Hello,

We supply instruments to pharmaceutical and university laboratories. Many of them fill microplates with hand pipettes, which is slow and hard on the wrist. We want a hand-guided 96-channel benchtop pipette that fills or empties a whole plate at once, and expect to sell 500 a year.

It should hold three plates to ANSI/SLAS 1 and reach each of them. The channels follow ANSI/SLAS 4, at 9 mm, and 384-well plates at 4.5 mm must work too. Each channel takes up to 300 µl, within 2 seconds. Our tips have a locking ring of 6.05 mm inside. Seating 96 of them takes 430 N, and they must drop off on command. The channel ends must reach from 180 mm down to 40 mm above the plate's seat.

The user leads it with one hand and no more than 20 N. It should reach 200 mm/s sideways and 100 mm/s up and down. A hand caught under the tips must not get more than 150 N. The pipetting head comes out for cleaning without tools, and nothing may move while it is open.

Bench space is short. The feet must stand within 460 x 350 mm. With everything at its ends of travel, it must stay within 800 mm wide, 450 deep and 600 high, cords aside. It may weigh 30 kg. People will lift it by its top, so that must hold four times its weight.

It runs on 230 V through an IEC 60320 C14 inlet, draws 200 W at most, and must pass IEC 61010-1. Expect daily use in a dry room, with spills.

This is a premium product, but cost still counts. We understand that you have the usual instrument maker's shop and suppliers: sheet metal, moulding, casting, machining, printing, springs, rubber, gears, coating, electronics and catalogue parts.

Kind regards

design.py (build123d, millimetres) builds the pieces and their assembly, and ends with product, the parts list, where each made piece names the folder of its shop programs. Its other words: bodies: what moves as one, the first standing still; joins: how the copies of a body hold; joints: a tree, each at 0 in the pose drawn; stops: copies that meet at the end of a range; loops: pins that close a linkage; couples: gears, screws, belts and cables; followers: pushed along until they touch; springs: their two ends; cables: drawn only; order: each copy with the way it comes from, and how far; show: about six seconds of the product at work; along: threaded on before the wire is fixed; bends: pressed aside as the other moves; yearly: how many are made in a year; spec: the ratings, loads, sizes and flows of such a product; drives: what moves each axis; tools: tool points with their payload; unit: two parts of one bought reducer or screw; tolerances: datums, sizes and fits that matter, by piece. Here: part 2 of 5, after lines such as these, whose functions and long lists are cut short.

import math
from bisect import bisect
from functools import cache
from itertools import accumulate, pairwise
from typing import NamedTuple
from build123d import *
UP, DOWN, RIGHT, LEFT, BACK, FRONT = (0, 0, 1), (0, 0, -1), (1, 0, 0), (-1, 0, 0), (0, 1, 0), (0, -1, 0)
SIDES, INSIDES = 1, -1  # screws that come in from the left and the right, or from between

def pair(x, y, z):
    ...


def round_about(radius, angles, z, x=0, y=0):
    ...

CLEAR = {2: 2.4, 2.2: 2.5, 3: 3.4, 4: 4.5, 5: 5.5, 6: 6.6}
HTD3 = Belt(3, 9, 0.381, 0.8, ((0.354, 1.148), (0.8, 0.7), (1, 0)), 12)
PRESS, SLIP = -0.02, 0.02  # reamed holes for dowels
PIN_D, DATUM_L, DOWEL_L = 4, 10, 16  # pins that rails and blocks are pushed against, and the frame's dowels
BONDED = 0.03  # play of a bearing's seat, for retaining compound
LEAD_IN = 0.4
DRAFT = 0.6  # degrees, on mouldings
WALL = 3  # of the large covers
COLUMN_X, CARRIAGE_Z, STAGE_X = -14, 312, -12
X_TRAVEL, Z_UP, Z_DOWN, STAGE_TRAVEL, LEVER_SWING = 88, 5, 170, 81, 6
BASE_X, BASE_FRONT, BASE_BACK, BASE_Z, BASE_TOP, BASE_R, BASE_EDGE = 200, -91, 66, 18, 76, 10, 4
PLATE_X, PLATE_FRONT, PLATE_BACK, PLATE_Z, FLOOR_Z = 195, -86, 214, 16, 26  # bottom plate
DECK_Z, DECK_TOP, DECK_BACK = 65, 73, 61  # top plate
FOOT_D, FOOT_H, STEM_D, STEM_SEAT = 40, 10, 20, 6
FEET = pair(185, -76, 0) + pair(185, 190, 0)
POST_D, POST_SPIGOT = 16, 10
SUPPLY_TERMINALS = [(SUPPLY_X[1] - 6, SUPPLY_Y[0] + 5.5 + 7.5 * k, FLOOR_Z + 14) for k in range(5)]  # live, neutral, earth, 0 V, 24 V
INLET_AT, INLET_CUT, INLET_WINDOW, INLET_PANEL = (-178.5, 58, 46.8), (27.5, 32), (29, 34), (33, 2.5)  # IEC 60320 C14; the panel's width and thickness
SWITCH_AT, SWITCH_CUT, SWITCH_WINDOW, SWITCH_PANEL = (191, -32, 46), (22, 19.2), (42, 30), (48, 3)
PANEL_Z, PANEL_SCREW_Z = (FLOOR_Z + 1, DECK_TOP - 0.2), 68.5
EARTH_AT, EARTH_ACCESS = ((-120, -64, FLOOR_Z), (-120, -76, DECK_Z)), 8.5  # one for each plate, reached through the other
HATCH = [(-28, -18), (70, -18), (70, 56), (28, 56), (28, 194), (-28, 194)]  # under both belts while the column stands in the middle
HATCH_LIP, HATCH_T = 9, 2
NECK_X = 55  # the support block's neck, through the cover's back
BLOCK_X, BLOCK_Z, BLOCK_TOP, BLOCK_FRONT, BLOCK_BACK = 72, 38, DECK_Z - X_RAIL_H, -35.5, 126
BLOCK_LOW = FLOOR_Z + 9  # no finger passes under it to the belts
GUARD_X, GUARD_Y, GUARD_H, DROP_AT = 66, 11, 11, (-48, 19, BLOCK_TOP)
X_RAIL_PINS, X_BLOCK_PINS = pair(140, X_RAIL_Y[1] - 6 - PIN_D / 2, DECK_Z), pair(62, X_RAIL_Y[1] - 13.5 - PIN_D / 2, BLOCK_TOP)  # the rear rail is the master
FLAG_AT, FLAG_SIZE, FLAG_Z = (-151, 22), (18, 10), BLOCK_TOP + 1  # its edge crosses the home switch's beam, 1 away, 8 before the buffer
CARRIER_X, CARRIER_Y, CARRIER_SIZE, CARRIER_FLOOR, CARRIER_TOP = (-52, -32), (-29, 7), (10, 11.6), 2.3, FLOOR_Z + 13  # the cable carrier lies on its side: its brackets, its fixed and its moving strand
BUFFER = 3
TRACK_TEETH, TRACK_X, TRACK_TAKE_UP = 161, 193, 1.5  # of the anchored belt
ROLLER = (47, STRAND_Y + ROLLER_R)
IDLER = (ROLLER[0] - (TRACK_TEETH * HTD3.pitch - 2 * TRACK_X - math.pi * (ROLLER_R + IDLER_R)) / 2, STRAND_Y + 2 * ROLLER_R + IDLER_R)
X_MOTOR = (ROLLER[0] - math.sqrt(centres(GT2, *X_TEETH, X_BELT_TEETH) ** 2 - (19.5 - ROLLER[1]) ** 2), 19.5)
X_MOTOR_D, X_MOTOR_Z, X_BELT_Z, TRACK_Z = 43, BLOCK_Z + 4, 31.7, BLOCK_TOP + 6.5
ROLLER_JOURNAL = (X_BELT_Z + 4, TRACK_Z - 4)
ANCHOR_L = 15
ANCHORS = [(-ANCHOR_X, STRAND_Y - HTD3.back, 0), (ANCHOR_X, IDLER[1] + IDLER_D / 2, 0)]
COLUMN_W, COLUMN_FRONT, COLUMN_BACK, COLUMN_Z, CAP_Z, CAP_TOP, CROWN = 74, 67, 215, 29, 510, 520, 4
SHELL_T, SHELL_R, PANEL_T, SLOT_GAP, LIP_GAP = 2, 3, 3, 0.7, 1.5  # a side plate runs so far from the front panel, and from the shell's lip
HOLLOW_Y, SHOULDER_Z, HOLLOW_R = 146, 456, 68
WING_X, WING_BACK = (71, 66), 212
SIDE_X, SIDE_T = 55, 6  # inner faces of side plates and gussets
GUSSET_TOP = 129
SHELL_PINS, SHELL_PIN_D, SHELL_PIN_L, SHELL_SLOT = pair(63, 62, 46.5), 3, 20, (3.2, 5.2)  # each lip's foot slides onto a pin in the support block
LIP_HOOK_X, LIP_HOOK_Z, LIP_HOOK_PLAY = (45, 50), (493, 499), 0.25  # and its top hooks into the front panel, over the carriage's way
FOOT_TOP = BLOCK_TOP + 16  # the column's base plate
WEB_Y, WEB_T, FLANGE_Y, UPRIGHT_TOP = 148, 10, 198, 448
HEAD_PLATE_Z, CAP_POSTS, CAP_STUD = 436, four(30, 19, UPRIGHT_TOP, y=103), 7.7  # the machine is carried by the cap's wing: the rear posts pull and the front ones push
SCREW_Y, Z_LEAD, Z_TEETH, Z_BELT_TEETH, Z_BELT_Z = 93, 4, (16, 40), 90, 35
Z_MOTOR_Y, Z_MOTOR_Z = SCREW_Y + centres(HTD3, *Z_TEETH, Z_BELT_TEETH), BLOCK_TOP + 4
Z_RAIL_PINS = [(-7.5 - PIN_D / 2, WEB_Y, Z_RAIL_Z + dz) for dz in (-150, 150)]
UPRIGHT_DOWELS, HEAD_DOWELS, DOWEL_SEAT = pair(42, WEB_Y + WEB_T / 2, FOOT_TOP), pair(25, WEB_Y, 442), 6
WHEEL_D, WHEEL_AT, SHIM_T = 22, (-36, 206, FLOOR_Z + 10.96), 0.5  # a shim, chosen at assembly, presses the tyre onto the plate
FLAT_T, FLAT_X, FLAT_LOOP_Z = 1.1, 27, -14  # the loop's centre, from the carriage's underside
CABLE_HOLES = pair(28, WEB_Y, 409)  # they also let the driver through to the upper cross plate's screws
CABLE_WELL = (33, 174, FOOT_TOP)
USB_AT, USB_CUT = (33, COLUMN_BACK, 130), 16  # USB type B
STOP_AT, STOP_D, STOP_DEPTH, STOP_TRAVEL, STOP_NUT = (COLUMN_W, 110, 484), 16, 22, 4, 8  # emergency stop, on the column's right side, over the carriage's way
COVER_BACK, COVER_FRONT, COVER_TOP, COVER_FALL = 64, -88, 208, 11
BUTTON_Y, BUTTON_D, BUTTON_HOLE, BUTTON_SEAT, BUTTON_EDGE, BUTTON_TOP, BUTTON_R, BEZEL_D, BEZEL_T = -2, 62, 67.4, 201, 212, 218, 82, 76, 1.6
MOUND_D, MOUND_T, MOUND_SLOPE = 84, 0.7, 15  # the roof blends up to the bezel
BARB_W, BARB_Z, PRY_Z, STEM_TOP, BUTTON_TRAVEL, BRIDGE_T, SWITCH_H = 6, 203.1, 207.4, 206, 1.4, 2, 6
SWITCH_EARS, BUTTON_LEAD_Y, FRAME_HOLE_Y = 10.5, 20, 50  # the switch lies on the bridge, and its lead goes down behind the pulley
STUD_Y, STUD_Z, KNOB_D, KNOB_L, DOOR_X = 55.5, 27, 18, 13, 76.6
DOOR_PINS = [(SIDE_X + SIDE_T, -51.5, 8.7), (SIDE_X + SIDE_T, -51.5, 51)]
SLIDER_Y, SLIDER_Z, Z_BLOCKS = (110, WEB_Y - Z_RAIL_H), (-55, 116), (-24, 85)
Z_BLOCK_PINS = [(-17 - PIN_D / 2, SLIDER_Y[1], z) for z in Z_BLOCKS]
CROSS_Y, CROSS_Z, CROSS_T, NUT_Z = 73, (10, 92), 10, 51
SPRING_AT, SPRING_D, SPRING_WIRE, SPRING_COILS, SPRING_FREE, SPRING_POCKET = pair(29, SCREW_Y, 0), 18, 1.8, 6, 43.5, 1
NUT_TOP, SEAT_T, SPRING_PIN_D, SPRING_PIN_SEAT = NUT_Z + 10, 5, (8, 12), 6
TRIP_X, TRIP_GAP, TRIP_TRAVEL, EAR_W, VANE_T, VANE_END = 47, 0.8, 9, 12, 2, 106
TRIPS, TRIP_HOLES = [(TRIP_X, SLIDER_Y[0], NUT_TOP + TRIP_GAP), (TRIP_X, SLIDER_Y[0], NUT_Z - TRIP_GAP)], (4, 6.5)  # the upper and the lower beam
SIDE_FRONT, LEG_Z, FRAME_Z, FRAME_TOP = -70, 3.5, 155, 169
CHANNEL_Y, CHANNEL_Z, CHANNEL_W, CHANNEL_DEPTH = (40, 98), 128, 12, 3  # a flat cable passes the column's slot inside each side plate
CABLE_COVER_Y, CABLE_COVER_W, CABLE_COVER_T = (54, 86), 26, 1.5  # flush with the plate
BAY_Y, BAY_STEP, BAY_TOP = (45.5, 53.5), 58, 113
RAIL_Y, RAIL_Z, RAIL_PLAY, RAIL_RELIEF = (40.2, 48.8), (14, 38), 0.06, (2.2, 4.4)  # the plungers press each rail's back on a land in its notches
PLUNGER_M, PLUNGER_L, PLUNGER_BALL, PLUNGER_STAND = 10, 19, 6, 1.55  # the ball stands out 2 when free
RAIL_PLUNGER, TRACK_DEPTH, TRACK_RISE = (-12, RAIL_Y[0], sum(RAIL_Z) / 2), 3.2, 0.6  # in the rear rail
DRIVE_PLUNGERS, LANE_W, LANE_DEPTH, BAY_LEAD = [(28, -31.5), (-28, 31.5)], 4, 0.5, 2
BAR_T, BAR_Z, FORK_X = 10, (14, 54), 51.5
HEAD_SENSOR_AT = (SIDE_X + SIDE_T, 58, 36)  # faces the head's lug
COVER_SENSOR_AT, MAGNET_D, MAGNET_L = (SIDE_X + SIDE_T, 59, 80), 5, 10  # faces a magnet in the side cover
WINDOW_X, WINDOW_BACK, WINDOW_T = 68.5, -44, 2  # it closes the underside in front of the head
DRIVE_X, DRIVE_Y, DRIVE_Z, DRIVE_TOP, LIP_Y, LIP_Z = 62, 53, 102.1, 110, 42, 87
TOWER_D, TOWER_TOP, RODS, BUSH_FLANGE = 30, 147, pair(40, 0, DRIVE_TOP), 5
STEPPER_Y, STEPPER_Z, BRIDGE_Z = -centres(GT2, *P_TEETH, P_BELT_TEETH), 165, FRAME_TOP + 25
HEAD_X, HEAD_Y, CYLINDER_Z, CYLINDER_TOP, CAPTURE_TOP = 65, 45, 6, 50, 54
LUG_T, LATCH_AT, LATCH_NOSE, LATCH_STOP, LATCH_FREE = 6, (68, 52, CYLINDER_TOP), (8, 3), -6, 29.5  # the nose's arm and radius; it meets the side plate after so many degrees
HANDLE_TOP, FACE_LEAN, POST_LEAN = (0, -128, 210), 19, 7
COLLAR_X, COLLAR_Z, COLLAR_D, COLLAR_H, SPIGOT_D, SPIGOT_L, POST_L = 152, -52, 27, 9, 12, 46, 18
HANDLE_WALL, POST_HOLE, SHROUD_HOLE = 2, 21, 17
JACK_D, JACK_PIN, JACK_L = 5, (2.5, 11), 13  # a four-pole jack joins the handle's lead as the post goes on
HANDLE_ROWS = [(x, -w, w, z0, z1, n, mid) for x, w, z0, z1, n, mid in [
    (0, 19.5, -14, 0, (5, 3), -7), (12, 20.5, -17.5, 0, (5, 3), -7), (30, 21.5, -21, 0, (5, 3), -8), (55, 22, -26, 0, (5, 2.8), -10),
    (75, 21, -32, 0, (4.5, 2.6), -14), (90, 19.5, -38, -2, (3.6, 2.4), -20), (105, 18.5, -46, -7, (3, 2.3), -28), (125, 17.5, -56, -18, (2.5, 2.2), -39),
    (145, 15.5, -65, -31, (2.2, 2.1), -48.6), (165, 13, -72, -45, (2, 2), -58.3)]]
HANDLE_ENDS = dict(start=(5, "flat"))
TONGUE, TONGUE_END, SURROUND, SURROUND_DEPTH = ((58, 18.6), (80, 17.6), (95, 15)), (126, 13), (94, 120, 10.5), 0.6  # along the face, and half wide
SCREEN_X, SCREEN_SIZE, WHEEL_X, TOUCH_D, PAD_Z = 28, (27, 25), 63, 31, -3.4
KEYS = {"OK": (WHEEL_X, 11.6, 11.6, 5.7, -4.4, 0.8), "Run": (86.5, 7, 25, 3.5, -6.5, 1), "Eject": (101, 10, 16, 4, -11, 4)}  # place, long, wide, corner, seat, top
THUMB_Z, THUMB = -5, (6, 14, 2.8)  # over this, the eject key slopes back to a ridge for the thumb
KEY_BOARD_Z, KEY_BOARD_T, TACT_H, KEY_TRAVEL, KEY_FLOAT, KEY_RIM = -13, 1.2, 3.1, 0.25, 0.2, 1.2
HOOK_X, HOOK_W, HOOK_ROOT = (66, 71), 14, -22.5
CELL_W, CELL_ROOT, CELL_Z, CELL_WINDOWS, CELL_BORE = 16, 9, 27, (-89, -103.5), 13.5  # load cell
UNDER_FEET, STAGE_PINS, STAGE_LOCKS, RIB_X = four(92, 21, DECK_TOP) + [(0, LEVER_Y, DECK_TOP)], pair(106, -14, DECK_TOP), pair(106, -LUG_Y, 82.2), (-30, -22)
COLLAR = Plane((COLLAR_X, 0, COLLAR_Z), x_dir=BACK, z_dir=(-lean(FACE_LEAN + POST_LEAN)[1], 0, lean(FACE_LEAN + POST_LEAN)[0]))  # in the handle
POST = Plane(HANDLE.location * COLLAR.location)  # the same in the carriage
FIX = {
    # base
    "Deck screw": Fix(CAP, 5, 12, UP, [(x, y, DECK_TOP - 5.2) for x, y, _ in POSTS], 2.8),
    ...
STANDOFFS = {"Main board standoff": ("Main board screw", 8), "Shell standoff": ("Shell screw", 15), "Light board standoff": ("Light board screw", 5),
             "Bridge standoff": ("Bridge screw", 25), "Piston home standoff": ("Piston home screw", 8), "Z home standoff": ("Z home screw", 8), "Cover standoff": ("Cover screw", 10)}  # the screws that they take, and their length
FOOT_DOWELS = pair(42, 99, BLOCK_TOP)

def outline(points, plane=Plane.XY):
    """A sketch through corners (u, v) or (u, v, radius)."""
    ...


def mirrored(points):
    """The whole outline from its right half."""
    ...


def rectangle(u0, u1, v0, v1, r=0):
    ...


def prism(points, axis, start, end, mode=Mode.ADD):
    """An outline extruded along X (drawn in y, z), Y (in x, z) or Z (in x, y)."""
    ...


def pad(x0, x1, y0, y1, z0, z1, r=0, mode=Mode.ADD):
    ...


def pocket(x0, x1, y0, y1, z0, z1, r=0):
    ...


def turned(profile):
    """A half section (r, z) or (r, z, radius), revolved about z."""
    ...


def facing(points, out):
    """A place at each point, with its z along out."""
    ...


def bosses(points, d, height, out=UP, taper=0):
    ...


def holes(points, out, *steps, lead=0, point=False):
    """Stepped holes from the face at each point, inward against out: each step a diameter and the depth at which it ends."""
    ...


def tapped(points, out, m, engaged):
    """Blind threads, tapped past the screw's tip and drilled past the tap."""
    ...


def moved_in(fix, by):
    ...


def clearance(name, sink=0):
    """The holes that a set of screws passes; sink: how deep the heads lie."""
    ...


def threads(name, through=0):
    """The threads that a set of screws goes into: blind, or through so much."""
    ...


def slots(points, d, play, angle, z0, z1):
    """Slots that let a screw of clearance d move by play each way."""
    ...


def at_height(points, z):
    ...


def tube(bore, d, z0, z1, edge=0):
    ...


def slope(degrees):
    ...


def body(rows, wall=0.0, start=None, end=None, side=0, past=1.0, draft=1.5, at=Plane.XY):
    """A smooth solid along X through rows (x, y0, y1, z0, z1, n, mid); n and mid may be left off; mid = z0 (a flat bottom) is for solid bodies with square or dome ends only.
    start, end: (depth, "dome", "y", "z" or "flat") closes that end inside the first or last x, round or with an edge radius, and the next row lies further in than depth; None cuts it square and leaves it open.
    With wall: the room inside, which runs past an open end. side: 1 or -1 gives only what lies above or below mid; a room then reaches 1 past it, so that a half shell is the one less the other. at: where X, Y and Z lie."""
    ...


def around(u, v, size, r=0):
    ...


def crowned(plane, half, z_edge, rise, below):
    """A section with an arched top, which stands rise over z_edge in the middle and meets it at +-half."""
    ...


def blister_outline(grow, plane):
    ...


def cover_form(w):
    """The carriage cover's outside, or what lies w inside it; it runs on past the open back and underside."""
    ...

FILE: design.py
def make_side_cover():
    with BuildPart() as door:
        extrude(blister_outline(-2.4, Plane.YZ.offset(DOOR_X)), amount=WALL)
        prism(rectangle(-70, COVER_BACK, 0.5, 130), "X", DOOR_X, DOOR_X + WALL, Mode.INTERSECT)
        bosses([(DOOR_X, STUD_Y, STUD_Z)], 11, DOOR_X - HEAD_X - LUG_T, LEFT, 1)  # bears on the head's lug
        bosses([(DOOR_X, y, z) for _, y, z in DOOR_PINS], 4.2, DOOR_X - SIDE_X - 2, LEFT, DRAFT)
        holes([(DOOR_X + WALL, STUD_Y, STUD_Z)], RIGHT, (5.6, 10))
        with Locations(*facing([(DOOR_X, *COVER_SENSOR_AT[1:])], LEFT)):  # a socket for the magnet
            add(turned([(MAGNET_D / 2 + 0.05, 0), (MAGNET_D / 2 + 1.6, 0), (MAGNET_D / 2 + 1.4, MAGNET_L), (MAGNET_D / 2 + 0.15, MAGNET_L)]))
    return door.part


def make_button_bezel():
    bore, spigot = BUTTON_D / 2 + 0.3, BUTTON_HOLE / 2 - 0.15
    with BuildPart() as bezel:
        with Locations((0, BUTTON_Y, 0)):
            add(turned([(spigot - 1, BUTTON_SEAT), (BEZEL_D / 2, BUTTON_SEAT), (BEZEL_D / 2 - 0.3, BUTTON_TOP), (spigot - 1, BUTTON_TOP)]))
        add(Pos(0, 0, MOUND_T) * cover_form(0), mode=Mode.SUBTRACT)  # it lies on the arched roof
        pocket(-BEZEL_D, BEZEL_D, BUTTON_Y - BARB_W / 2, BUTTON_Y + BARB_W / 2, BUTTON_SEAT, PRY_Z)  # a blade lifts it out here
        with Locations((0, BUTTON_Y, 0)):
            add(turned([(bore, BUTTON_SEAT), (spigot - 0.1, BUTTON_SEAT), (spigot + 0.1, BUTTON_TOP), (bore + 0.2, BUTTON_TOP)]))
        for s in (-1, 1):  # barbs under the roof
            prism([(s * x, z) for x, z in ((spigot - 1, BUTTON_SEAT), (spigot - 0.3, BUTTON_SEAT), (spigot + 0.6, BARB_Z - 0.3), (spigot + 0.6, BARB_Z), (spigot - 1, BARB_Z))], "Y", BUTTON_Y - BARB_W / 2, BUTTON_Y + BARB_W / 2)
        add(Pos(0, 0, MOUND_T + BEZEL_T) * cover_form(0), mode=Mode.INTERSECT)
    return bezel.part


def make_tip_load_button():
    r, rim, low, edge, top = BUTTON_D / 2, BUTTON_HOLE / 2 - 0.8, BUTTON_SEAT - 2, BUTTON_EDGE, BUTTON_TOP
    boss = BRIDGE_Z + BRIDGE_T + SWITCH_H + BUTTON_TRAVEL
    with BuildPart() as button:  # it lies loose on the switch's stem, caught under the bezel; a hard push ends on the switch's body and the bridge
        with BuildSketch(Plane.XZ):
            with BuildLine():
                Polyline((r - 2.2, edge - 1.3), (r - 2, low), (rim, low), (rim, low + 1.7), (r, low + 1.7), (r - 0.2, edge))
                RadiusArc((r - 0.2, edge), (2, top), -BUTTON_R)
                Polyline((2, top), (0, top), (0, top - 2), (1.5, top - 2), (1.6, STEM_TOP), (2.15, STEM_TOP), (2.2, boss), (3.3, boss), (3.45, top - 2))
                RadiusArc((3.45, top - 2), (r - 2.2, edge - 1.3), BUTTON_R - 2)
            make_face()
        revolve(axis=Axis.Z)
    return button.part


def cap_casting():
    plan = mirrored([(COLUMN_W, COLUMN_FRONT, 5), (COLUMN_W, HOLLOW_Y, 4), (WING_X[0], HOLLOW_Y + 5, 6), (WING_X[1], WING_BACK - 4, 14), (20, WING_BACK, 150)])
    with BuildPart(mode=Mode.PRIVATE) as cap:
        extrude(outline(plan, Plane.XY.offset(CAP_Z)), amount=20, taper=2)
        extrude(crowned(Plane.XZ.offset(-COLUMN_FRONT), COLUMN_W, CAP_TOP + 1, CROWN, CAP_Z - 20), amount=170, dir=(0, 1, -slope(1)), both=True, mode=Mode.INTERSECT)
        fillet([e for e in cap.edges() if e.bounding_box().min.Z > CAP_Z + 2], 3)
    return cap.part


def make_cap():
    with BuildPart() as cap:
        add(cap_casting())
        tapped(at_height(CAP_POSTS, CAP_Z), DOWN, 6, CAP_STUD)
    return cap.part


def hollow(r, plane):
    """The column's hollow shoulder, seen from the side: a circle of radius r about its centre."""
    a, b = Vector(HOLLOW_Y, CAP_Z - 0.5), Vector(COLUMN_BACK - SHELL_T, SHOULDER_Z)
    chord = b - a
    centre = (a + b) / 2 + Vector(-chord.Y, chord.X).normalized() * math.sqrt(HOLLOW_R ** 2 - chord.length ** 2 / 4)
    with BuildSketch(plane) as shape:
        with Locations(centre):
            Circle(r)
    return shape.sketch


def hollow_centre():
    return tuple(hollow(HOLLOW_R, Plane.XY).bounding_box().center())[:2]


def lip_edge():
    """The free edge (x, z) of the right lip, from below: the tab for its pin, the stretch beside the gusset, the side plate's way, and the hook."""
    foot, snug, clear, step = NECK_X + 3, SIDE_X + SIDE_T + 0.3, SIDE_X + SIDE_T + LIP_GAP, BLOCK_TOP + 0.3
    (tip, neck), (low, under) = LIP_HOOK_X, LIP_HOOK_Z
    return [(foot, COLUMN_Z), (foot, step), (snug, step), (snug, GUSSET_TOP), (clear, GUSSET_TOP), (clear, under), (neck, under), (neck, low), (tip, low), (tip, CAP_Z - 0.5)]


def column_shell(side):
    """One half; the two are welded up the back."""
    t, r = SHELL_T, SHELL_R
    with BuildPart(mode=Mode.PRIVATE) as shell:
        pad(-COLUMN_W, COLUMN_W, COLUMN_FRONT, COLUMN_BACK, COLUMN_Z, CAP_Z - 0.5, r + t)
        pocket(t - COLUMN_W, COLUMN_W - t, COLUMN_FRONT + t, COLUMN_BACK - t, 0, CAP_Z, r)
        prism(mirrored(lip_edge()), "Y", COLUMN_FRONT - 1, COLUMN_FRONT + 5, Mode.SUBTRACT)
        for x, _, z in SHELL_PINS:
            prism(around(x, z, SHELL_SLOT, 1), "Y", COLUMN_FRONT - 1, COLUMN_FRONT + 5, Mode.SUBTRACT)
        extrude(hollow(HOLLOW_R, Plane.YZ), amount=COLUMN_W + 1, both=True, mode=Mode.SUBTRACT)
        pocket(-80, 80, COLUMN_BACK - 12, COLUMN_BACK + 1, SHOULDER_Z, CAP_Z)
        clearance("Shell screw")
        prism(around(USB_AT[0], USB_AT[2], (USB_CUT, USB_CUT)), "Y", COLUMN_BACK - 5, COLUMN_BACK + 1, Mode.SUBTRACT)
        holes([STOP_AT], RIGHT, (STOP_D + 0.2, SHELL_T + 1))
        split(bisect_by=Plane.YZ, keep=Keep.TOP if side > 0 else Keep.BOTTOM)
    return shell.part


def make_left_column_shell():
    return column_shell(-1)


def make_right_column_shell():
    return column_shell(1)


def hood_angles():
    """Where the hood's arc starts and ends, about the hollow's centre."""
    y, z = hollow_centre()
    return 180 + math.degrees(math.asin((z - CAP_Z + 0.6) / HOLLOW_R)), 270 + math.degrees(math.asin((COLUMN_BACK - SHELL_T - 0.2 - y) / HOLLOW_R))


def make_hood():
    y, z = hollow_centre()
    with BuildPart() as hood:
        extrude(hollow(HOLLOW_R + SHELL_T, Plane.YZ), amount=COLUMN_W - SHELL_T - 0.1, both=True)
        extrude(hollow(HOLLOW_R, Plane.YZ), amount=COLUMN_W, both=True, mode=Mode.SUBTRACT)
        prism([(y, z)] + [p[:2] for p in round_about(2 * HOLLOW_R, hood_angles(), 0, y, z)], "X", -COLUMN_W, COLUMN_W, Mode.INTERSECT)
        for s in (-1, 1):  # clear of the shell's bends
            pocket(s * (COLUMN_W - SHELL_T - SHELL_R), s * COLUMN_W, COLUMN_BACK - SHELL_T - SHELL_R - 0.3, COLUMN_BACK, SHOULDER_Z - 9, CAP_Z)
    return hood.part


def make_front_panel():
    edge, (tip, neck), (low, under), play = SIDE_X - SLOT_GAP, LIP_HOOK_X, LIP_HOOK_Z, LIP_HOOK_PLAY
    notch = [(edge, under - 2 * play), (neck + play, under - 2 * play), (neck + play, low - 2 * play), (tip - play, low - 2 * play), (tip - play, CAP_Z - 0.5)]  # for a lip's hook
    with BuildPart() as panel:
        prism(mirrored([(edge, BLOCK_TOP + 1), *notch]), "Y", COLUMN_FRONT, COLUMN_FRONT + PANEL_T)
        clearance("Panel screw")
    return panel.part


# ---------------------------------------------------------------- handle
@cache
def handle_form(w, side):
    return body(HANDLE_ROWS, w, side=side, **HANDLE_ENDS)


def below_collar(reach=50):
    return extrude(outline(rectangle(-reach, reach, -reach, reach), COLLAR), amount=-reach, mode=Mode.PRIVATE)


def tongue(gap=0):
    """The room of the black face: all the front above, and below it a tongue that narrows past the wheel; drafted."""
    def plan(w):
        (start, wide), (end, narrow) = TONGUE[0], TONGUE_END
        half = [(start + w, 30), (start + w, wide + w), *[(x, y + w, 60) for x, y in TONGUE[1:]], (end + w, narrow + w, narrow - 0.5 + w)]
        return [(-5, 30)] + half + [(x, -y, *r) for x, y, *r in reversed(half)] + [(-5, -30)]
    return loft([outline(plan(gap + z * slope(1.5)), Plane.XY.offset(z)) for z in (-40, 10)], mode=Mode.PRIVATE)


def key_outline(name, w, z):
    """A key's outline at z, grown by w; the run key curves round the wheel."""
    x, long, wide, r = KEYS[name][:4]
    if name != "Run":
        return outline(around(x, 0, (long + 2 * w, wide + 2 * w), r + w), Plane.XY.offset(z))
    sweep = math.degrees(math.asin((wide - long) / 2 / (x - WHEEL_X)))
    with BuildSketch(Plane.XY.offset(z)) as shape:
        with BuildLine(mode=Mode.PRIVATE):
            arc = CenterArc((WHEEL_X, 0), x - WHEEL_X, -sweep, 2 * sweep)
        SlotArc(arc, long + 2 * w)
    return shape.sketch


def saddles(side):
    """Ribs that close round the post's spigot, and behind it the bosses of its two screws."""
    with BuildPart(mode=Mode.PRIVATE) as ribs:
        if side < 0:
            add([pillar((x, y, z + 9.3), 9.4, -22) for x, y, z in FIX["Spigot screw"].at])
        for x in (111.5, 146) if side < 0 else (140, 146):
            z = COLLAR_Z + (COLLAR_X - x) * slope(FACE_LEAN + POST_LEAN)
            prism([(x - 0.7, z - 8 * side), (x + 0.7, z - 8 * side), (x + 1.1, z + 22 * side), (x - 1.1, z + 22 * side)], "Y", -20, 20)
        extrude(outline(rectangle(-30, 30, -0.2 * side, 30 * side), COLLAR), amount=60, both=True, mode=Mode.SUBTRACT)
        with Locations(COLLAR.location):
            Cylinder(SPIGOT_D / 2, 120, mode=Mode.SUBTRACT)
    return ribs.part


def handle_half(side, fittings):
    """A half shell, with its fittings merged into the wall."""
    with BuildPart(mode=Mode.PRIVATE) as shell:
        add(handle_form(0, side))
        add(handle_form(HANDLE_WALL, side).cut(*fittings), mode=Mode.SUBTRACT)
        add(below_collar(), mode=Mode.SUBTRACT)
    return shell.part


def pillar(point, d, height):
    """A drafted boss, d across at its free end, that runs up (or down) into the wall."""
    return Pos(point) * turned([(0, 0), (d / 2, 0), (d / 2 + abs(height) * slope(1), height), (0, height)])


@cache
def handle_front():
    upper = at_height(FIX["Handle screw"].at[:2] + FIX["Key board screw"].at, KEY_BOARD_Z)
    lower = [(x, y, z + 2) for x, y, z in FIX["Handle screw"].at[2:]]
    with BuildPart(mode=Mode.PRIVATE) as seats:  # for display, touch wheel and keys
        extrude(outline(rectangle(SCREEN_X - 17, WHEEL_X + 19.5, -16.6, 16.6, 2), Plane.XY.offset(PAD_Z)), amount=6, taper=-2)
        for name in ("Run", "Eject"):
            loft([key_outline(name, 1.3 + dz * slope(1.5), KEYS[name][4] + dz) for dz in (0, 13)])
    with BuildPart(mode=Mode.PRIVATE) as front:
        add(handle_half(1, [seats.part, saddles(1), *[pillar(p, 4, 27) for p in lower]]))
        add([*[pillar(p, 4.2, PAD_Z + 0.6 - KEY_BOARD_Z) for p in upper], *[pillar(p, 4, 27) & Pos(p) * tube(0, 6, 0, 8) for p in lower]])
        for points, depth in ((upper, 8), (lower, 17)):  # for the screws to cut their threads in
            with Locations(*points):
                add(turned([(0, 0), (0.9, 0), (0.9 - depth * slope(0.8), depth), (0, depth)]), mode=Mode.SUBTRACT)
    return front.part


def make_handle_face():
    start, end, half = SURROUND
    with BuildPart() as surround:  # the shallow recess that the eject key stands in
        extrude(outline([(start, -half, 4), (end, -half, half - 0.5), (end, half, half - 0.5), (start, half, 4)], Plane.XY.offset(-22)), amount=24, taper=-1)
        add(handle_form(SURROUND_DEPTH, 1), mode=Mode.SUBTRACT)
    with BuildPart() as face:
        add(handle_front())
        add(tongue(), mode=Mode.INTERSECT)
        prism(around(SCREEN_X, 0, SCREEN_SIZE, 1), "Z", PAD_Z - 1, 2, Mode.SUBTRACT)
        holes([(WHEEL_X, 0, 2)], UP, (TOUCH_D + 0.2, 2 - PAD_Z))
        for name in ("Run", "Eject"):
            loft([key_outline(name, 0.2 + dz * slope(1), KEYS[name][4] + dz) for dz in (0, 14)], mode=Mode.SUBTRACT)
        add(surround.part, mode=Mode.SUBTRACT)
    return face.part


def make_handle_front_shell():
    with BuildPart() as shell:
        add(handle_front())
        add(tongue(0.1), mode=Mode.SUBTRACT)
    return shell.part


def make_handle_rear_shell():
    screws, (x0, x1) = FIX["Handle screw"].at, HOOK_X
    props = [(KEYS["Eject"][0] + 1.5, y, KEY_BOARD_Z - KEY_BOARD_T - 0.15) for y in (-6.5, 6.5)]  # under the key board's end
    socket = extrude(outline(around((x0 + x1) / 2, 0, (x1 - x0 + 3.6, HOOK_W + 3.6), 1), Plane.XY.offset(HOOK_ROOT + 1.8)), amount=-14, taper=-1, mode=Mode.PRIVATE)
    with BuildPart() as shell:
        add(handle_half(-1, [saddles(-1), socket, *[pillar((x, y, z + 2), 7, -22) for x, y, z in screws], *[pillar(p, 2.6, -32) for p in props]]))
        add([pillar(p, 2.6, -32) & Pos(p) * tube(0, 6, -16, 0) for p in props])
        with Locations(*screws):
            add(turned([(0, 2.5), (1.25, 2.5), (1.25, 0), (2.3, 0), (2.7, -22), (0, -22)]), mode=Mode.SUBTRACT)
        with Locations(*FIX["Spigot screw"].at):
            add(turned([(0, 7), (1.6, 7), (1.75, 0), (3, 0), (3.25, -12), (0, -12)]), mode=Mode.SUBTRACT)
        extrude(outline(around((x0 + x1) / 2, 0, (x1 - x0 + 0.1, HOOK_W + 0.1)), Plane.XY.offset(HOOK_ROOT)), amount=-14, taper=-DRAFT, mode=Mode.SUBTRACT)
    return shell.part


def make_finger_hook():
    x0, x1 = HOOK_X
    with BuildPart() as hook:
        prism([(x0, HOOK_ROOT - 0.05), (x1, HOOK_ROOT - 0.05), (x1, -33, 8), (x0 + 0.5, -41, 12), (x0 + 1, -48, 8), (x1 + 1, -54, 1), (x1 - 1, -56, 1), (x0 - 3, -50, 10), (x0 - 4, -40, 14), (x0, -32, 8)], "Y", -HOOK_W / 2, HOOK_W / 2)
    return hook.part


def key_form(name, w):
    x, long, _, _, seat, top = KEYS[name]
    rings = [key_outline(name, -w - max(z - seat, 0) * slope(1), z) for z in (seat - KEY_RIM, THUMB_Z if name == "Eject" else top - w)]
    if name == "Eject":
        rings.append(outline(around(x - (long - THUMB[0]) / 2 + 0.5, 0, (THUMB[0] - 2 * w, THUMB[1] - 2 * w), THUMB[2] - w), Plane.XY.offset(top - w)))
    return loft(rings, ruled=True, mode=Mode.PRIVATE)


def key(name):
    x, _, _, _, seat, top = KEYS[name]
    with BuildPart(mode=Mode.PRIVATE) as cap:
        add(key_form(name, 0))
        fillet(cap.edges().group_by(Axis.Z)[-1], 2.2 if name == "Eject" else 1.2)
        extrude(key_outline(name, 0.9, seat - KEY_RIM), amount=KEY_RIM - KEY_FLOAT, dir=UP)
        add(key_form(name, 1.3), mode=Mode.SUBTRACT)
        add(pillar((x, 0, KEY_BOARD_Z + TACT_H), 2, top - 1 - KEY_BOARD_Z - TACT_H))  # stem
    return cap.part


def make_ok_key():
    return key("OK")


def make_run_key():
    return key("Run")


def make_eject_key():
    return key("Eject")


def make_handle_post():
    """With the collar that shows under the handle; the handle's lead runs through it, to a plug in its foot."""
    r, spigot, bore = COLLAR_D / 2, SPIGOT_D / 2, JACK_D / 2 + 0.05
    with BuildPart() as post:
        add(turned([(bore, -POST_L), (8.6, -POST_L), (9, 0.4 - POST_L), (9, -COLLAR_H), (r - 1, -COLLAR_H), (r - 0.5, 0.5 - COLLAR_H), (r, -0.4), (r - 0.4, 0), (spigot, 0), (spigot, SPIGOT_L - 0.5), (spigot - 0.5, SPIGOT_L), (bore, SPIGOT_L)]))
        tapped(pair(5.3, 0, -POST_L), DOWN, 3, 6)
        holes([COLLAR.to_local_coords(Vector(p)) for p in FIX["Spigot screw"].at], COLLAR.to_local_coords(COLLAR.origin + DOWN), (3, 10.5))
    return post.part


# ---------------------------------------------------------------- base
def standoff_feet(name):
    screw, length = STANDOFFS[name]
    return moved_in(FIX[screw], FIX[screw].grip + length)


def standoff_threads(name, through=0):
    fix = FIX[STANDOFFS[name][0]]
    if through:
        holes(standoff_feet(name), fix.out, (fix.m, through))
    else:
        tapped(standoff_feet(name), fix.out, fix.m, 6)


def bearing_pair_seat(x, y, z0, z1, d, width, shoulder):
    """A seat from each face, on a shoulder that touches the outer rings only."""
    holes([(x, y, z1)], UP, (d + BONDED, width), (shoulder, z1 - z0), lead=LEAD_IN)
    holes([(x, y, z0)], DOWN, (d + BONDED, width), lead=LEAD_IN)


def hatch_outline(grow, r):
    return [(x + grow * math.copysign(1, x), y + grow * math.copysign(1, y), r) for x, y in HATCH]


def make_bottom_plate():
    with BuildPart() as plate:
        prism(mirrored([(PLATE_X, PLATE_FRONT, 8), (PLATE_X, PLATE_BACK, 12)]), "Z", PLATE_Z, FLOOR_Z)
        holes(at_height(FEET, FLOOR_Z), UP, (8, FLOOR_Z - PLATE_Z))
        clearance("Post screw", 7.2)
        clearance("Supply screw", 5)
        prism(hatch_outline(0, 7), "Z", PLATE_Z, FLOOR_Z, Mode.SUBTRACT)
        holes([(x, y, FLOOR_Z) for x, y, _ in FIX["Z motor screw"].at if y > Z_MOTOR_Y], UP, (5.5, FLOOR_Z - PLATE_Z))  # for the key that sets the Z belt
        holes(at_height(EARTH_AT[1:], FLOOR_Z), UP, (EARTH_ACCESS, FLOOR_Z - PLATE_Z))
        for name in ("Earth screw", "Hatch screw", "Floor clip screw", "Fixed bracket screw"):
            threads(name, FLOOR_Z - PLATE_Z)
    return plate.part


def make_service_hatch():
    """Flush with the bottom plate's top."""
    with BuildPart() as hatch:
        prism(hatch_outline(HATCH_LIP, 7), "Z", PLATE_Z - HATCH_T, PLATE_Z)
        prism(hatch_outline(-0.3, 7), "Z", PLATE_Z, FLOOR_Z)
        clearance("Hatch screw")
    return hatch.part

def make_top_plate():
    thick = DECK_TOP - DECK_Z
    with BuildPart() as plate:
        pad(-PLATE_X, PLATE_X, PLATE_FRONT, DECK_BACK, DECK_Z, DECK_TOP, 8)
        pocket(-BASE_X - 9, INLET_AT[0] + INLET_PANEL[0] / 2 + 7, INLET_AT[1] - INLET_PANEL[1], BASE_BACK + 9, DECK_Z, DECK_TOP, 6.5)  # seats for the panels of inlet and switch
        pocket(SWITCH_AT[0] - SWITCH_PANEL[1], BASE_X + 9, SWITCH_AT[1] - SWITCH_PANEL[0] / 2 - 7, SWITCH_AT[1] + SWITCH_PANEL[0] / 2 + 7, DECK_Z, DECK_TOP, 6.5)
        threads("Inlet panel screw")
        threads("Switch panel screw")
        holes(at_height(SUPPLY_TERMINALS, DECK_TOP), UP, (5.8, thick))  # for the driver
        holes(at_height(EARTH_AT[:1], DECK_TOP), UP, (EARTH_ACCESS, thick))
        holes(at_height(X_RAIL_PINS, DECK_TOP), UP, (PIN_D + PRESS, thick))
        clearance("Home flag screw")
        clearance("Deck screw", 5.2)
        for x, y, _ in ANCHORS:  # the anchors slide, to tension the belt
            slots([(x + math.copysign(5, x), y - 5)], 6.6, 11, 0, DECK_Z + FIX["Anchor screw"].grip, DECK_TOP)
        slots(FIX["Anchor screw"].at, CLEAR[3], TRACK_TAKE_UP, 0, DECK_Z, DECK_TOP)
        for name in ("X rail screw", "Base cover screw", "Deck earth screw", "Mains clip screw"):
            threads(name, thick)
        holes(STAGE_PINS, UP, (6 + PRESS, thick), lead=LEAD_IN)
    return plate.part


def make_inlet_panel():
    (x, y, z), (wide, thick) = INLET_AT, INLET_PANEL
    with BuildPart() as panel:
        prism(rectangle(x - wide / 2, x + wide / 2, *PANEL_Z, 2), "Y", y - thick, y)
        prism(around(x, z, INLET_CUT, 1), "Y", y - thick, y, Mode.SUBTRACT)
        clearance("Inlet panel screw")
    return panel.part


def make_switch_panel():
    """It is the floor of the recess round the switch."""
    (x, y, z), (wide, thick) = SWITCH_AT, SWITCH_PANEL
    with BuildPart() as panel:
        prism(rectangle(y - wide / 2, y + wide / 2, *PANEL_Z, 2), "X", x - thick, x)
        prism(around(y, z, SWITCH_CUT, 1), "X", x - thick, x, Mode.SUBTRACT)
        clearance("Switch panel screw")
    return panel.part


def make_home_flag():
    with BuildPart() as flag:
        prism(around(*FLAG_AT, FLAG_SIZE), "Z", FLAG_Z, DECK_Z)
        threads("Home flag screw")
    return flag.part


def make_base_post():
    height = DECK_Z - FLOOR_Z
    with BuildPart() as post:
        add(tube(0, POST_D, 0, height, 0.5))
        tapped([(0, 0, height)], UP, 5, 9.2)
        tapped([(0, 0, 0)], DOWN, 5, 9.2)
    return post.part


def make_foot_stem():
    r, z = STEM_D / 2, FOOT_H - STEM_SEAT
    with BuildPart() as stem:  # M8 into the bottom plate
        add(turned([(0, z), (r - 0.5, z), (r, z + 0.5), (r, PLATE_Z), (3.2, PLATE_Z), (3.2, PLATE_Z + 2), (4, PLATE_Z + 2), (4, FLOOR_Z - 0.8), (3.2, FLOOR_Z), (0, FLOOR_Z)]))
    return stem.part


def make_foot_pad():
    r, seat = FOOT_D / 2, STEM_D / 2 + 0.03
    with BuildPart() as foot:  # the groove underneath keeps its walls even
        add(turned([(0, 0), (12.6, 0), (13, 6, 1), (16, 6, 1), (16.4, 0), (r, 0, 1.5), (r, FOOT_H, 1.5), (seat, FOOT_H), (seat, FOOT_H - STEM_SEAT), (0, FOOT_H - STEM_SEAT)]))
    return foot.part


def make_belt_anchor():
    """About the middle of the face that the belt's back lies on."""
    with BuildPart() as anchor:
        pad(-ANCHOR_L / 2, ANCHOR_L / 2, -10, 0, 43, DECK_Z)
        tapped(pair(4, -5, DECK_Z), UP, 3, 7.5)
        holes(pair(4, 0, 49), BACK, (3, 10))
    return anchor.part


def make_belt_clamp():
    land, low = HTD3.back + HTD3.land, TRACK_Z - HTD3.width / 2 - 1.5
    with BuildPart() as clamp:
        prism([(0, 43), (5, 43), (5, DECK_Z - 1), (land, DECK_Z - 1), (land, low), (0, low)], "X", -ANCHOR_L / 2, ANCHOR_L / 2)
        for k in range(-2, 3):  # a groove for each of the belt's teeth
            prism(around(k * HTD3.pitch, low + 10.2, (2.1, 20), 1), "Y", land, land + 1.3, Mode.SUBTRACT)
        holes(pair(4, 5, 49), BACK, (CLEAR[3], 5))
    return clamp.part


# ---------------------------------------------------------------- X axis and column
def make_support_block():
    thick, (mx, my), (rx, ry) = BLOCK_TOP - BLOCK_LOW, X_MOTOR, ROLLER
    with BuildPart() as block:
        prism(mirrored([(BLOCK_X, BLOCK_FRONT, 3), (BLOCK_X, 62, 2), (NECK_X, 62, 6.5), (NECK_X, BLOCK_BACK, 3), (28, BLOCK_BACK, 3), (28, 68, 12)]), "Z", BLOCK_LOW, BLOCK_TOP)
        holes([(mx, my, BLOCK_TOP)], UP, (X_MOTOR_D + 4, thick))
        pocket(mx - 21.5, mx + 21.5, my - 35, my + 35, BLOCK_LOW, X_MOTOR_Z, 6.5)
        prism([(mx, ry - 22.4, 6.5), (rx + 22.4, ry - 22.4, 15), (rx + 22.4, ry + 26, 15), (mx, ry + 26)], "Z", BLOCK_LOW, BLOCK_Z, Mode.SUBTRACT)  # round the belt
        x, front, back = BLOCK_X + 9, CARRIER_Y[0] + 7, CARRIER_Y[1] + 7
        prism([(-x, BLOCK_FRONT - 9), (x, BLOCK_FRONT - 9), (x, front), (mx - 14, front, 6.5), (mx - 14, back), (-x, back)], "Z", BLOCK_LOW, CARRIER_TOP, Mode.SUBTRACT)  # over the cable carrier
        bearing_pair_seat(*ROLLER, BLOCK_Z, BLOCK_TOP, 13, 5, 11)
        holes([(*IDLER, BLOCK_TOP)], UP, (4, thick))
        holes([DROP_AT], UP, (12.5, thick), lead=1)  # the cables of motor and home switch drop here, into a channel
        slots([(DROP_AT[0], DROP_AT[1] + 19)], 9, 19, 90, BLOCK_LOW, BLOCK_LOW + 8)
        prism(around(*DROP_AT[:2], (15, 17), 3.2), "Z", BLOCK_LOW, BLOCK_LOW + 8, Mode.SUBTRACT)
        clearance("X block screw", 8)
        clearance("Column screw", 8.5)
        threads("Motor plate screw", BLOCK_TOP - X_MOTOR_Z)
        for name in ("X home screw", "Guard screw", "Block clip screw", "Lead clip screw", "Moving bracket screw"):
            threads(name)
        holes(X_BLOCK_PINS, UP, (PIN_D + PRESS, DATUM_L - 1), lead=0.3, point=True)
        holes(FOOT_DOWELS, UP, (5 + PRESS, thick), lead=LEAD_IN)
        holes(SHELL_PINS, BACK, (SHELL_PIN_D + PRESS, SHELL_PIN_L / 2 + 1), lead=0.3, point=True)
    return block.part


def make_roller_guard():
    """It keeps fingers from the rollers, between the rail blocks."""
    with BuildPart() as guard:
        pad(GUARD_X - 5, GUARD_X + 5, GUARD_Y - 13, GUARD_Y + 13, BLOCK_TOP, BLOCK_TOP + GUARD_H, 2)
        clearance("Guard screw", 4)
    return guard.part


def make_motor_plate():
    mx, my = X_MOTOR
    with BuildPart() as plate:
        pad(mx - 19.5, mx + 19.5, my - 34.5, my + 34.5, BLOCK_Z, X_MOTOR_Z, 7)
        holes([(mx, my, X_MOTOR_Z)], UP, (17.02, 4), lead=LEAD_IN)
        clearance("X motor screw")
        slots(FIX["Motor plate screw"].at, CLEAR[3], 1.2, 0, BLOCK_Z, X_MOTOR_Z)  # tension the belt
    return plate.part


def make_roller_shaft():
    z0, z1 = X_BELT_Z - 4, TRACK_Z + 5.5
    with BuildPart() as shaft:
        add(tube(0, 6, z0, z1, LEAD_IN))
        pocket(2.5, 4, -4, 4, z0, ROLLER_JOURNAL[0])  # flats for the set screws
        pocket(2.5, 4, -4, 4, ROLLER_JOURNAL[1], z1)
    return shaft.part


def make_column_base_plate():
    thick = FOOT_TOP - BLOCK_TOP
    with BuildPart() as plate:
        pad(-SIDE_X, SIDE_X, COLUMN_FRONT + PANEL_T, COLUMN_BACK - 7, BLOCK_TOP, FOOT_TOP)
        bearing_pair_seat(0, SCREW_Y, BLOCK_TOP, FOOT_TOP, 22, 7, 18.5)
        pocket(-22, 22, Z_MOTOR_Y - 23, COLUMN_BACK + 10, Z_MOTOR_Z, FOOT_TOP, 6.5)
        slots([(0, Z_MOTOR_Y)], 22.4, 1.2, 90, BLOCK_TOP, Z_MOTOR_Z)  # the motor slides, to tension the belt
        slots(FIX["Z motor screw"].at, CLEAR[3], 1.2, 90, BLOCK_TOP, Z_MOTOR_Z)
        holes([CABLE_WELL], UP, (17, thick), lead=1)
        clearance("Upright screw", 6)
        clearance("Bracket screw", 4.5)
        threads("Column screw", thick)
        threads("Column earth screw")
        holes(UPRIGHT_DOWELS, UP, (PIN_D + PRESS, thick), lead=0.3)
        holes(FOOT_DOWELS[:1], DOWN, (5 + SLIP, thick), lead=LEAD_IN)
        slots(FOOT_DOWELS[1:], 5 + SLIP, 0.5, 0, BLOCK_TOP, BLOCK_TOP + 7)
        tapped([p for p in moved_in(FIX["Gusset screw"], SIDE_T) if p[2] < FOOT_TOP], SIDES, 4, 6)
        tapped([p for p in moved_in(FIX["Panel screw"], PANEL_T) if p[2] < FOOT_TOP], FRONT, 3, 5)
    return plate.part


def make_wheel_bracket():
    x, y, z = WHEEL_AT
    with BuildPart() as bracket:
        pad(x - 8, x + 8, 164, y - 6, z - 8, BLOCK_TOP - SHIM_T)
        threads("Bracket screw")
        tapped([(x, y - 6, z)], BACK, 6, 8)
    return bracket.part


def make_wheel_shim():
    x, y, _ = WHEEL_AT
    with BuildPart() as shim:
        pad(x - 8, x + 8, 164, y - 6, BLOCK_TOP - SHIM_T, BLOCK_TOP, 1)
        clearance("Bracket screw")
    return shim.part


def upright_section(stock=0):
    return mirrored([(SIDE_X, WEB_Y - stock), (SIDE_X, FLANGE_Y), (SIDE_X - WEB_T, FLANGE_Y), (SIDE_X - WEB_T, WEB_Y + WEB_T)])


def make_upright():
    with BuildPart() as channel:
        prism(upright_section(), "Z", FOOT_TOP, UPRIGHT_TOP)
        threads("Z rail screw", WEB_T)
        threads("Upright clip screw", WEB_T)
        standoff_threads("Main board standoff", WEB_T)
        clearance("Head plate screw")
        holes(Z_RAIL_PINS + HEAD_DOWELS, FRONT, (PIN_D + PRESS, WEB_T), lead=0.3)
        holes(UPRIGHT_DOWELS, DOWN, (PIN_D + SLIP, DOWEL_SEAT + 1), lead=0.3, point=True)
        holes(CABLE_HOLES, FRONT, (17, WEB_T), lead=1)
        holes([(x, WEB_Y, z + CARRIAGE_Z) for x, _, z in FIX["Cross plate screw"].at[:2]], FRONT, (8.5, WEB_T))  # for the driver
        threads("Upright screw")
        standoff_threads("Shell standoff")
        holes([p for p in moved_in(FIX["Gusset screw"], SIDE_T) if p[2] > FOOT_TOP], SIDES, (4, WEB_T))
    return channel.part


def gusset(side):
    """Its front edge fills the foot of the column's slot."""
    step = CARRIAGE_Z - Z_DOWN - BUFFER
    with BuildPart(mode=Mode.PRIVATE) as plate:
        prism([(COLUMN_FRONT + 1, BLOCK_TOP + 1), (184, BLOCK_TOP + 1, 3), (184, step - 8, 3), (112, step), (84, step, 2), (84, GUSSET_TOP, 6.5), (COLUMN_FRONT + 1, GUSSET_TOP)], "X", *sorted((side * SIDE_X, side * (SIDE_X + SIDE_T))))
        clearance("Gusset screw")
    return plate.part


def make_left_gusset():
    return gusset(-1)


def make_right_gusset():
    return gusset(1)


def make_head_plate():
    with BuildPart() as plate:
        pad(-50, 50, COLUMN_FRONT + PANEL_T, WEB_Y, HEAD_PLATE_Z, UPRIGHT_TOP, 2)
        holes([(0, SCREW_Y, HEAD_PLATE_Z)], DOWN, (22 + BONDED, UPRIGHT_TOP - HEAD_PLATE_Z), lead=LEAD_IN)
        clearance("Cap post screw", 6)
        holes(CAP_POSTS, UP, (POST_SPIGOT + 0.1, 2))
        threads("Head plate screw")
        holes(HEAD_DOWELS, BACK, (PIN_D + SLIP, DOWEL_SEAT + 1), lead=0.3, point=True)
        standoff_threads("Z home standoff", UPRIGHT_TOP - HEAD_PLATE_Z)
        tapped([p for p in moved_in(FIX["Panel screw"], PANEL_T) if p[2] > FOOT_TOP], FRONT, 3, 5)
    return plate.part


def make_cap_post():
    r, s, height = POST_D / 2, POST_SPIGOT / 2, CAP_Z - UPRIGHT_TOP
    with BuildPart() as post:  # M6 into the cap
        add(turned([(0, -1.8), (s - 0.4, -1.8), (s, -1.4), (s, 0), (r, 0), (r, height), (2.3, height), (2.3, height + 1.6), (3, height + 1.6), (3, height + CAP_STUD - 0.7), (2.3, height + CAP_STUD), (0, height + CAP_STUD)]))
        holes([(r, 0, height / 2)], RIGHT, (4.2, POST_D))  # for a tommy bar
        tapped([(0, 0, -1.8)], DOWN, 6, 11.8)
    return post.part


# ---------------------------------------------------------------- Z axis and carriage
def make_slider_plate():
    low, top = SLIDER_Z
    notch = [(FLAT_X + 7, top), (FLAT_X + 7, top - 8, 3.2), (FLAT_X - 7, top - 8, 3.2), (FLAT_X - 7, top)]  # a flat cable crosses here, under the head plate
    with BuildPart() as plate:
        prism(mirrored([(25, low, 3), (25, -14, 8), (SIDE_X, 0), (SIDE_X, top), *notch]), "Y", *SLIDER_Y)
        holes(TRIPS, FRONT, (6.5, SLIDER_Y[1] - SLIDER_Y[0]), lead=0.5)  # for the trip switches' leads
        holes(Z_BLOCK_PINS, BACK, (PIN_D + PRESS, SLIDER_Y[1] - SLIDER_Y[0]), lead=0.3)
        clearance("Z block screw", 4.5)
        clearance("Cross plate screw", 4)
        threads("Trip switch screw", SLIDER_Y[1] - SLIDER_Y[0])
        threads("Slider clip screw", SLIDER_Y[1] - SLIDER_Y[0])
        tapped([p for p in moved_in(FIX["Side plate screw"], SIDE_T) if p[1] > SLIDER_Y[0]], SIDES, 4, 10)
    return plate.part


def make_cross_plate():
    """The lower one; the upper one is the same, turned over. Their screws are tightened last, with the ball screw in both its bearings, so that the nut lines them up."""
    z0, z1 = CROSS_Z[0], CROSS_Z[0] + CROSS_T
    with BuildPart() as plate:
        pad(-SIDE_X, SIDE_X, CROSS_Y, SLIDER_Y[0], z0, z1)
        holes([(0, SCREW_Y, z1)], UP, (17, CROSS_T))
        holes(at_height(SPRING_AT, z1), UP, (SPRING_D + 0.5, SPRING_POCKET), (SPRING_PIN_D[0] + SLIP, SPRING_PIN_SEAT))
        tapped([p for p in moved_in(FIX["Cross plate screw"], 6) if p[2] < z1], BACK, 4, 6)
        tapped([p for p in moved_in(FIX["Side plate screw"], SIDE_T) if z0 < p[2] < z1], SIDES, 4, 10)
    return plate.part


def make_nut_plate():
    """Its ears end its travel in the side plates' slots; the vane behind the right one passes through both trip switches."""
    x, front, back, rear = SIDE_X + SIDE_T - 0.5, SCREW_Y - EAR_W / 2, SCREW_Y + EAR_W / 2, SLIDER_Y[0] - 1
    ear = [(50, CROSS_Y + 3, 3), (50, front, 3.2), (x, front, 1), (x, back, 1)]
    vane = [(TRIP_X + VANE_T / 2, back, 2), (TRIP_X + VANE_T / 2, VANE_END), (TRIP_X - VANE_T / 2, VANE_END), (TRIP_X - VANE_T / 2, back, 2), (TRIP_X - 9, back, 2), (TRIP_X - 9, rear, 3)]
    with BuildPart() as plate:
        prism(ear + vane + [(-50, rear, 3), (-50, back, 3.2)] + mirrored(ear)[len(ear):], "Z", NUT_Z, NUT_TOP)
        holes([(0, SCREW_Y, NUT_Z)], DOWN, (24.02, 10), lead=LEAD_IN)
        holes(at_height(SPRING_AT, NUT_Z), DOWN, (SPRING_PIN_D[1] + 0.1, 10), lead=LEAD_IN)
        threads("Z nut screw", 10)
    return plate.part


def make_spring_seat():
    top = NUT_TOP + SEAT_T
    with BuildPart() as seat:
        prism(mirrored([(14, CROSS_Y + 3, 8), (40.5, SCREW_Y - 9, 8), (40.5, SCREW_Y + 9, 8), (14, SLIDER_Y[0] - 1, 8)]), "Z", NUT_TOP, top)
        holes([(0, SCREW_Y, top)], UP, (26, SEAT_T))
        holes(at_height(SPRING_AT, top), UP, (SPRING_D + 0.5, SPRING_POCKET), (SPRING_PIN_D[0] + 0.2, SEAT_T))
    return seat.part


def make_spring_pin():
    """It stands on the lower cross plate; the nut plate slides on its body, and the spring seat lies on its upper shoulder."""
    (r, body_r), foot = [d / 2 for d in SPRING_PIN_D], CROSS_Z[0] + CROSS_T - SPRING_POCKET
    low, top = CROSS_Z[0] + CROSS_T - SPRING_PIN_SEAT + 0.5, CROSS_Z[1] + SPRING_PIN_SEAT - 0.5
    with BuildPart() as pin:
        add(tube(0, 2 * r, low, top, 0.5))
        add(tube(0, 2 * body_r, foot, NUT_TOP, 0.3))
    return pin.part


def side_plate(side):
    """An arch over the head's bay, whose tail reaches through the column's slot."""
    (near, far), (z0, z1) = BAY_Y, RAIL_Z
    below, above, land, (deep, tall) = z0 - RAIL_PLAY, z1 + RAIL_PLAY, RAIL_Y[1], RAIL_RELIEF
    notch = [(near, below), (land + deep, below, 2), (land + deep, below + tall, 2), (land, below + tall), (land, above - tall), (land + deep, above - tall, 2), (land + deep, above, 2), (near, above)]
    leg = [(near, LEG_Z), *notch, (near, BAY_STEP, 2), (far, BAY_STEP, 3.2), (far, BAY_TOP, 3.2)]
    low, top, end = NUT_Z - TRIP_TRAVEL, NUT_TOP + TRIP_TRAVEL, SCREW_Y - EAR_W / 2 - 4
    slot = [(SLIDER_Y[1], top, 2), (end, top, 3.2), (end, low, 3.2), (SLIDER_Y[1], low, 2)]
    back = [(SIDE_FRONT, LEG_Z, 2), (SIDE_FRONT, FRAME_TOP, 3), (CROSS_Y, FRAME_TOP, 8), (SLIDER_Y[1], SLIDER_Z[1], 2), *slot, (SLIDER_Y[1], 0), (COLUMN_FRONT + 8, 0), (COLUMN_FRONT + 2, LEG_Z)]
    with BuildPart(mode=Mode.PRIVATE) as plate:
        prism(mirrored(leg) + back, "X", *sorted((side * SIDE_X, side * (SIDE_X + SIDE_T))))
        clearance("Side plate screw")
        clearance("Frame screw")
        threads("Rail end screw", SIDE_T)
        holes(moved_in(FIX["Cover screw"], 12.9), SIDES, (9.5, 0.25), (4, SIDE_T))  # the cover's standoff
        holes([(SIDE_X + SIDE_T, STUD_Y, STUD_Z)], RIGHT, (5, SIDE_T))
        holes(DOOR_PINS, RIGHT, (4.4, SIDE_T), lead=LEAD_IN)
        holes([HEAD_SENSOR_AT, COVER_SENSOR_AT], RIGHT, (5.2, SIDE_T))
        for (y0, y1), wide, depth in ((CHANNEL_Y, CHANNEL_W, CHANNEL_DEPTH), (CABLE_COVER_Y, CABLE_COVER_W, CABLE_COVER_T)):
            prism(rectangle(y0, y1, CHANNEL_Z - wide / 2, CHANNEL_Z + wide / 2, 3.2), "X", *sorted((side * SIDE_X, side * (SIDE_X + depth))), Mode.SUBTRACT)
        threads("Cable cover screw", SIDE_T - CABLE_COVER_T)
        threads("Side clip screw", SIDE_T)
        threads("Window screw")
    return plate.part


def make_left_side_plate():
    return side_plate(-1)


def make_right_side_plate():
    return side_plate(1)


def make_cable_cover():
    """About the middle of its thickness."""
    half = CABLE_COVER_T / 2
    with BuildPart() as cover:
        prism(rectangle(CABLE_COVER_Y[0] + 0.2, CABLE_COVER_Y[1] - 0.2, CHANNEL_Z + 0.2 - CABLE_COVER_W / 2, CHANNEL_Z - 0.2 + CABLE_COVER_W / 2, 3.2), "X", -half, half)
        holes([(half, y, z) for x, y, z in FIX["Cable cover screw"].at if x > 0], RIGHT, (CLEAR[3], CABLE_COVER_T))
    return cover.part


def make_light_window():
    """Clear; its edge follows the cover's wall."""
    with BuildPart() as window:
        pad(-WINDOW_X, WINDOW_X, COVER_FRONT, WINDOW_BACK, LEG_Z - WINDOW_T, LEG_Z, 2)
        add(cover_form(WALL + 0.4), mode=Mode.INTERSECT)
        clearance("Window screw")
    return window.part


def make_frame_top():
    thick = FRAME_TOP - FRAME_Z
    with BuildPart() as plate:
        pad(-SIDE_X, SIDE_X, -66, 60, FRAME_Z, FRAME_TOP)
        bearing_pair_seat(0, 0, FRAME_Z, FRAME_TOP, 17, 6, 14)
        pocket(-22, 22, -80, STEPPER_Y + 23, FRAME_Z, STEPPER_Z, 6.5)
        slots([(0, STEPPER_Y)], 22.4, 1, 90, STEPPER_Z, FRAME_TOP)  # the stepper slides, to tension the belt
        slots(FIX["Stepper screw"].at, CLEAR[3], 1, 90, STEPPER_Z, FRAME_TOP)
        for x, y, _ in RODS:  # the bushes' flanges lie flush
            prism(around(x, y, (25, 35), 6.5), "Z", FRAME_TOP - BUSH_FLANGE, FRAME_TOP, Mode.SUBTRACT)
        holes(at_height(RODS, FRAME_TOP - BUSH_FLANGE), UP, (15.02, thick - BUSH_FLANGE), lead=LEAD_IN)
        holes([(0, FRAME_HOLE_Y, FRAME_TOP)], UP, (12.5, thick), lead=1)  # for the button's lead
        threads("Bush screw", thick - BUSH_FLANGE)
        threads("Button clip screw", thick)
        threads("Frame clip screw", thick)
        standoff_threads("Piston home standoff", thick)
        standoff_threads("Bridge standoff", thick)
        tapped([p for p in moved_in(FIX["Frame screw"], SIDE_T) if p[2] > FRAME_Z], SIDES, 4, 10)
    return plate.part


def make_front_bar():
    with BuildPart() as bar:
        pad(-SIDE_X, SIDE_X, SIDE_FRONT, SIDE_FRONT + BAR_T, *BAR_Z)
        clearance("Load cell screw")
        holes([(-RAIL_PLUNGER[0], SIDE_FRONT, RAIL_PLUNGER[2])], FRONT, (6.5, BAR_T))  # for the key that sets the front rail's plunger
        standoff_threads("Light board standoff")
        tapped([p for p in moved_in(FIX["Frame screw"], SIDE_T) if p[2] < FRAME_Z], SIDES, 4, 10)
    return bar.part


def make_head_rail():
    """The rear one; the head rests on its two ends, which lead it in."""
    x, (z0, z1) = SIDE_X + SIDE_T, RAIL_Z
    with BuildPart() as rail:
        prism(mirrored([(x - 2, z0), (x, z0 + 0.8), (x, z1 - 0.8), (x - 2, z1), (34, z1, 20), (22, z1 - 2, 20)]), "Y", *RAIL_Y)
        tapped([p for p in moved_in(FIX["Rail end screw"], 1.5) if p[1] > 0 and p[2] < z1], SIDES, 3, 6.5)
        holes([RAIL_PLUNGER], FRONT, (PLUNGER_M, RAIL_Y[1] - RAIL_Y[0]))
    return rail.part


def make_rail_end_plate():
    """About the middle of its thickness."""
    with BuildPart() as plate:
        prism([(40.6, 15, 2), (48.6, 15, 2), (48.6, 36, 2), (54.5, 39, 2), (54.5, 47, 2), (45.8, 47, 2), (45.8, 37.4, 1), (40.6, 37.4, 2)], "X", -0.75, 0.75)
        holes([(0.75, y, z) for x, y, z in FIX["Rail end screw"].at if x > 0 and y > 0], RIGHT, (CLEAR[3], 1.5))
    return plate.part


def make_cover_knob():
    with BuildPart() as knob:  # knurled
        add(tube(0, KNOB_D, 0, KNOB_L, 1))
        tapped([(0, 0, 0)], DOWN, 5, 6.4)
    return knob.part


def make_load_cell():
    """A beam with a window each way. Each gauge has a grid on either side of a web's neck, and so reads the hand's push and not its moment; a window's two make a full bridge, of 14 microvolts a newton."""
    nose = [tuple(POST.from_local_coords((0, y, z)))[1:] for y, z in ((13, -POST_L), (-8.5, -POST_L), (-8.5, -POST_L - 10), (9, -POST_L - 10))]
    root, low, top = SIDE_FRONT - CELL_ROOT, CELL_Z - CELL_W / 2, CELL_Z + CELL_W / 2
    with BuildPart() as beam:
        prism([(SIDE_FRONT, 11), (SIDE_FRONT, 43), (root, 43), (root, top, 3.2), (-112, top), *nose, (-112, low), (root, low, 3.2), (root, 11)], "X", -CELL_W / 2, CELL_W / 2)
        holes([(CELL_W / 2, CELL_WINDOWS[0], CELL_Z)], RIGHT, (CELL_BORE, CELL_W))
        holes([(0, CELL_WINDOWS[1], top)], UP, (CELL_BORE, CELL_W))
        threads("Load cell screw")
        clearance("Handle post screw")
        holes([POST.from_local_coords((0, 0, -POST_L))], POST.z_dir, (JACK_D + 0.1, 10))
    return beam.part


def make_button_bridge():
    with BuildPart() as bridge:
        bosses([(0, BUTTON_Y, BRIDGE_Z)], BUTTON_D + 4, BRIDGE_T)
        holes([(0, BUTTON_LEAD_Y, BRIDGE_Z)], DOWN, (6.5, BRIDGE_T))
        threads("Button switch screw", BRIDGE_T)
        clearance("Bridge screw")
    return bridge.part


# ---------------------------------------------------------------- piston drive and head
def make_drive_plate():
    with BuildPart() as plate:
        pad(-DRIVE_X, DRIVE_X, -DRIVE_Y, DRIVE_Y, DRIVE_Z, DRIVE_TOP, 2)
        for s in (-1, 1):  # lead-ins for the head
            prism([(s * (DRIVE_X - BAY_LEAD), DRIVE_Z), (s * DRIVE_X, DRIVE_Z), (s * DRIVE_X, DRIVE_Z + BAY_LEAD)], "Y", -DRIVE_Y, DRIVE_Y, Mode.SUBTRACT)
        holes(at_height(DRIVE_PLUNGERS, DRIVE_TOP), UP, (PLUNGER_M, DRIVE_TOP - DRIVE_Z))
        holes([(0, 0, DRIVE_TOP)], UP, (14.02, DRIVE_TOP - DRIVE_Z), lead=LEAD_IN)
        holes(RODS, UP, (8 + SLIP, 3), lead=LEAD_IN)
        clearance("Tower screw", 3.4)
        clearance("Rod screw")
        clearance("Lip screw")
    return plate.part
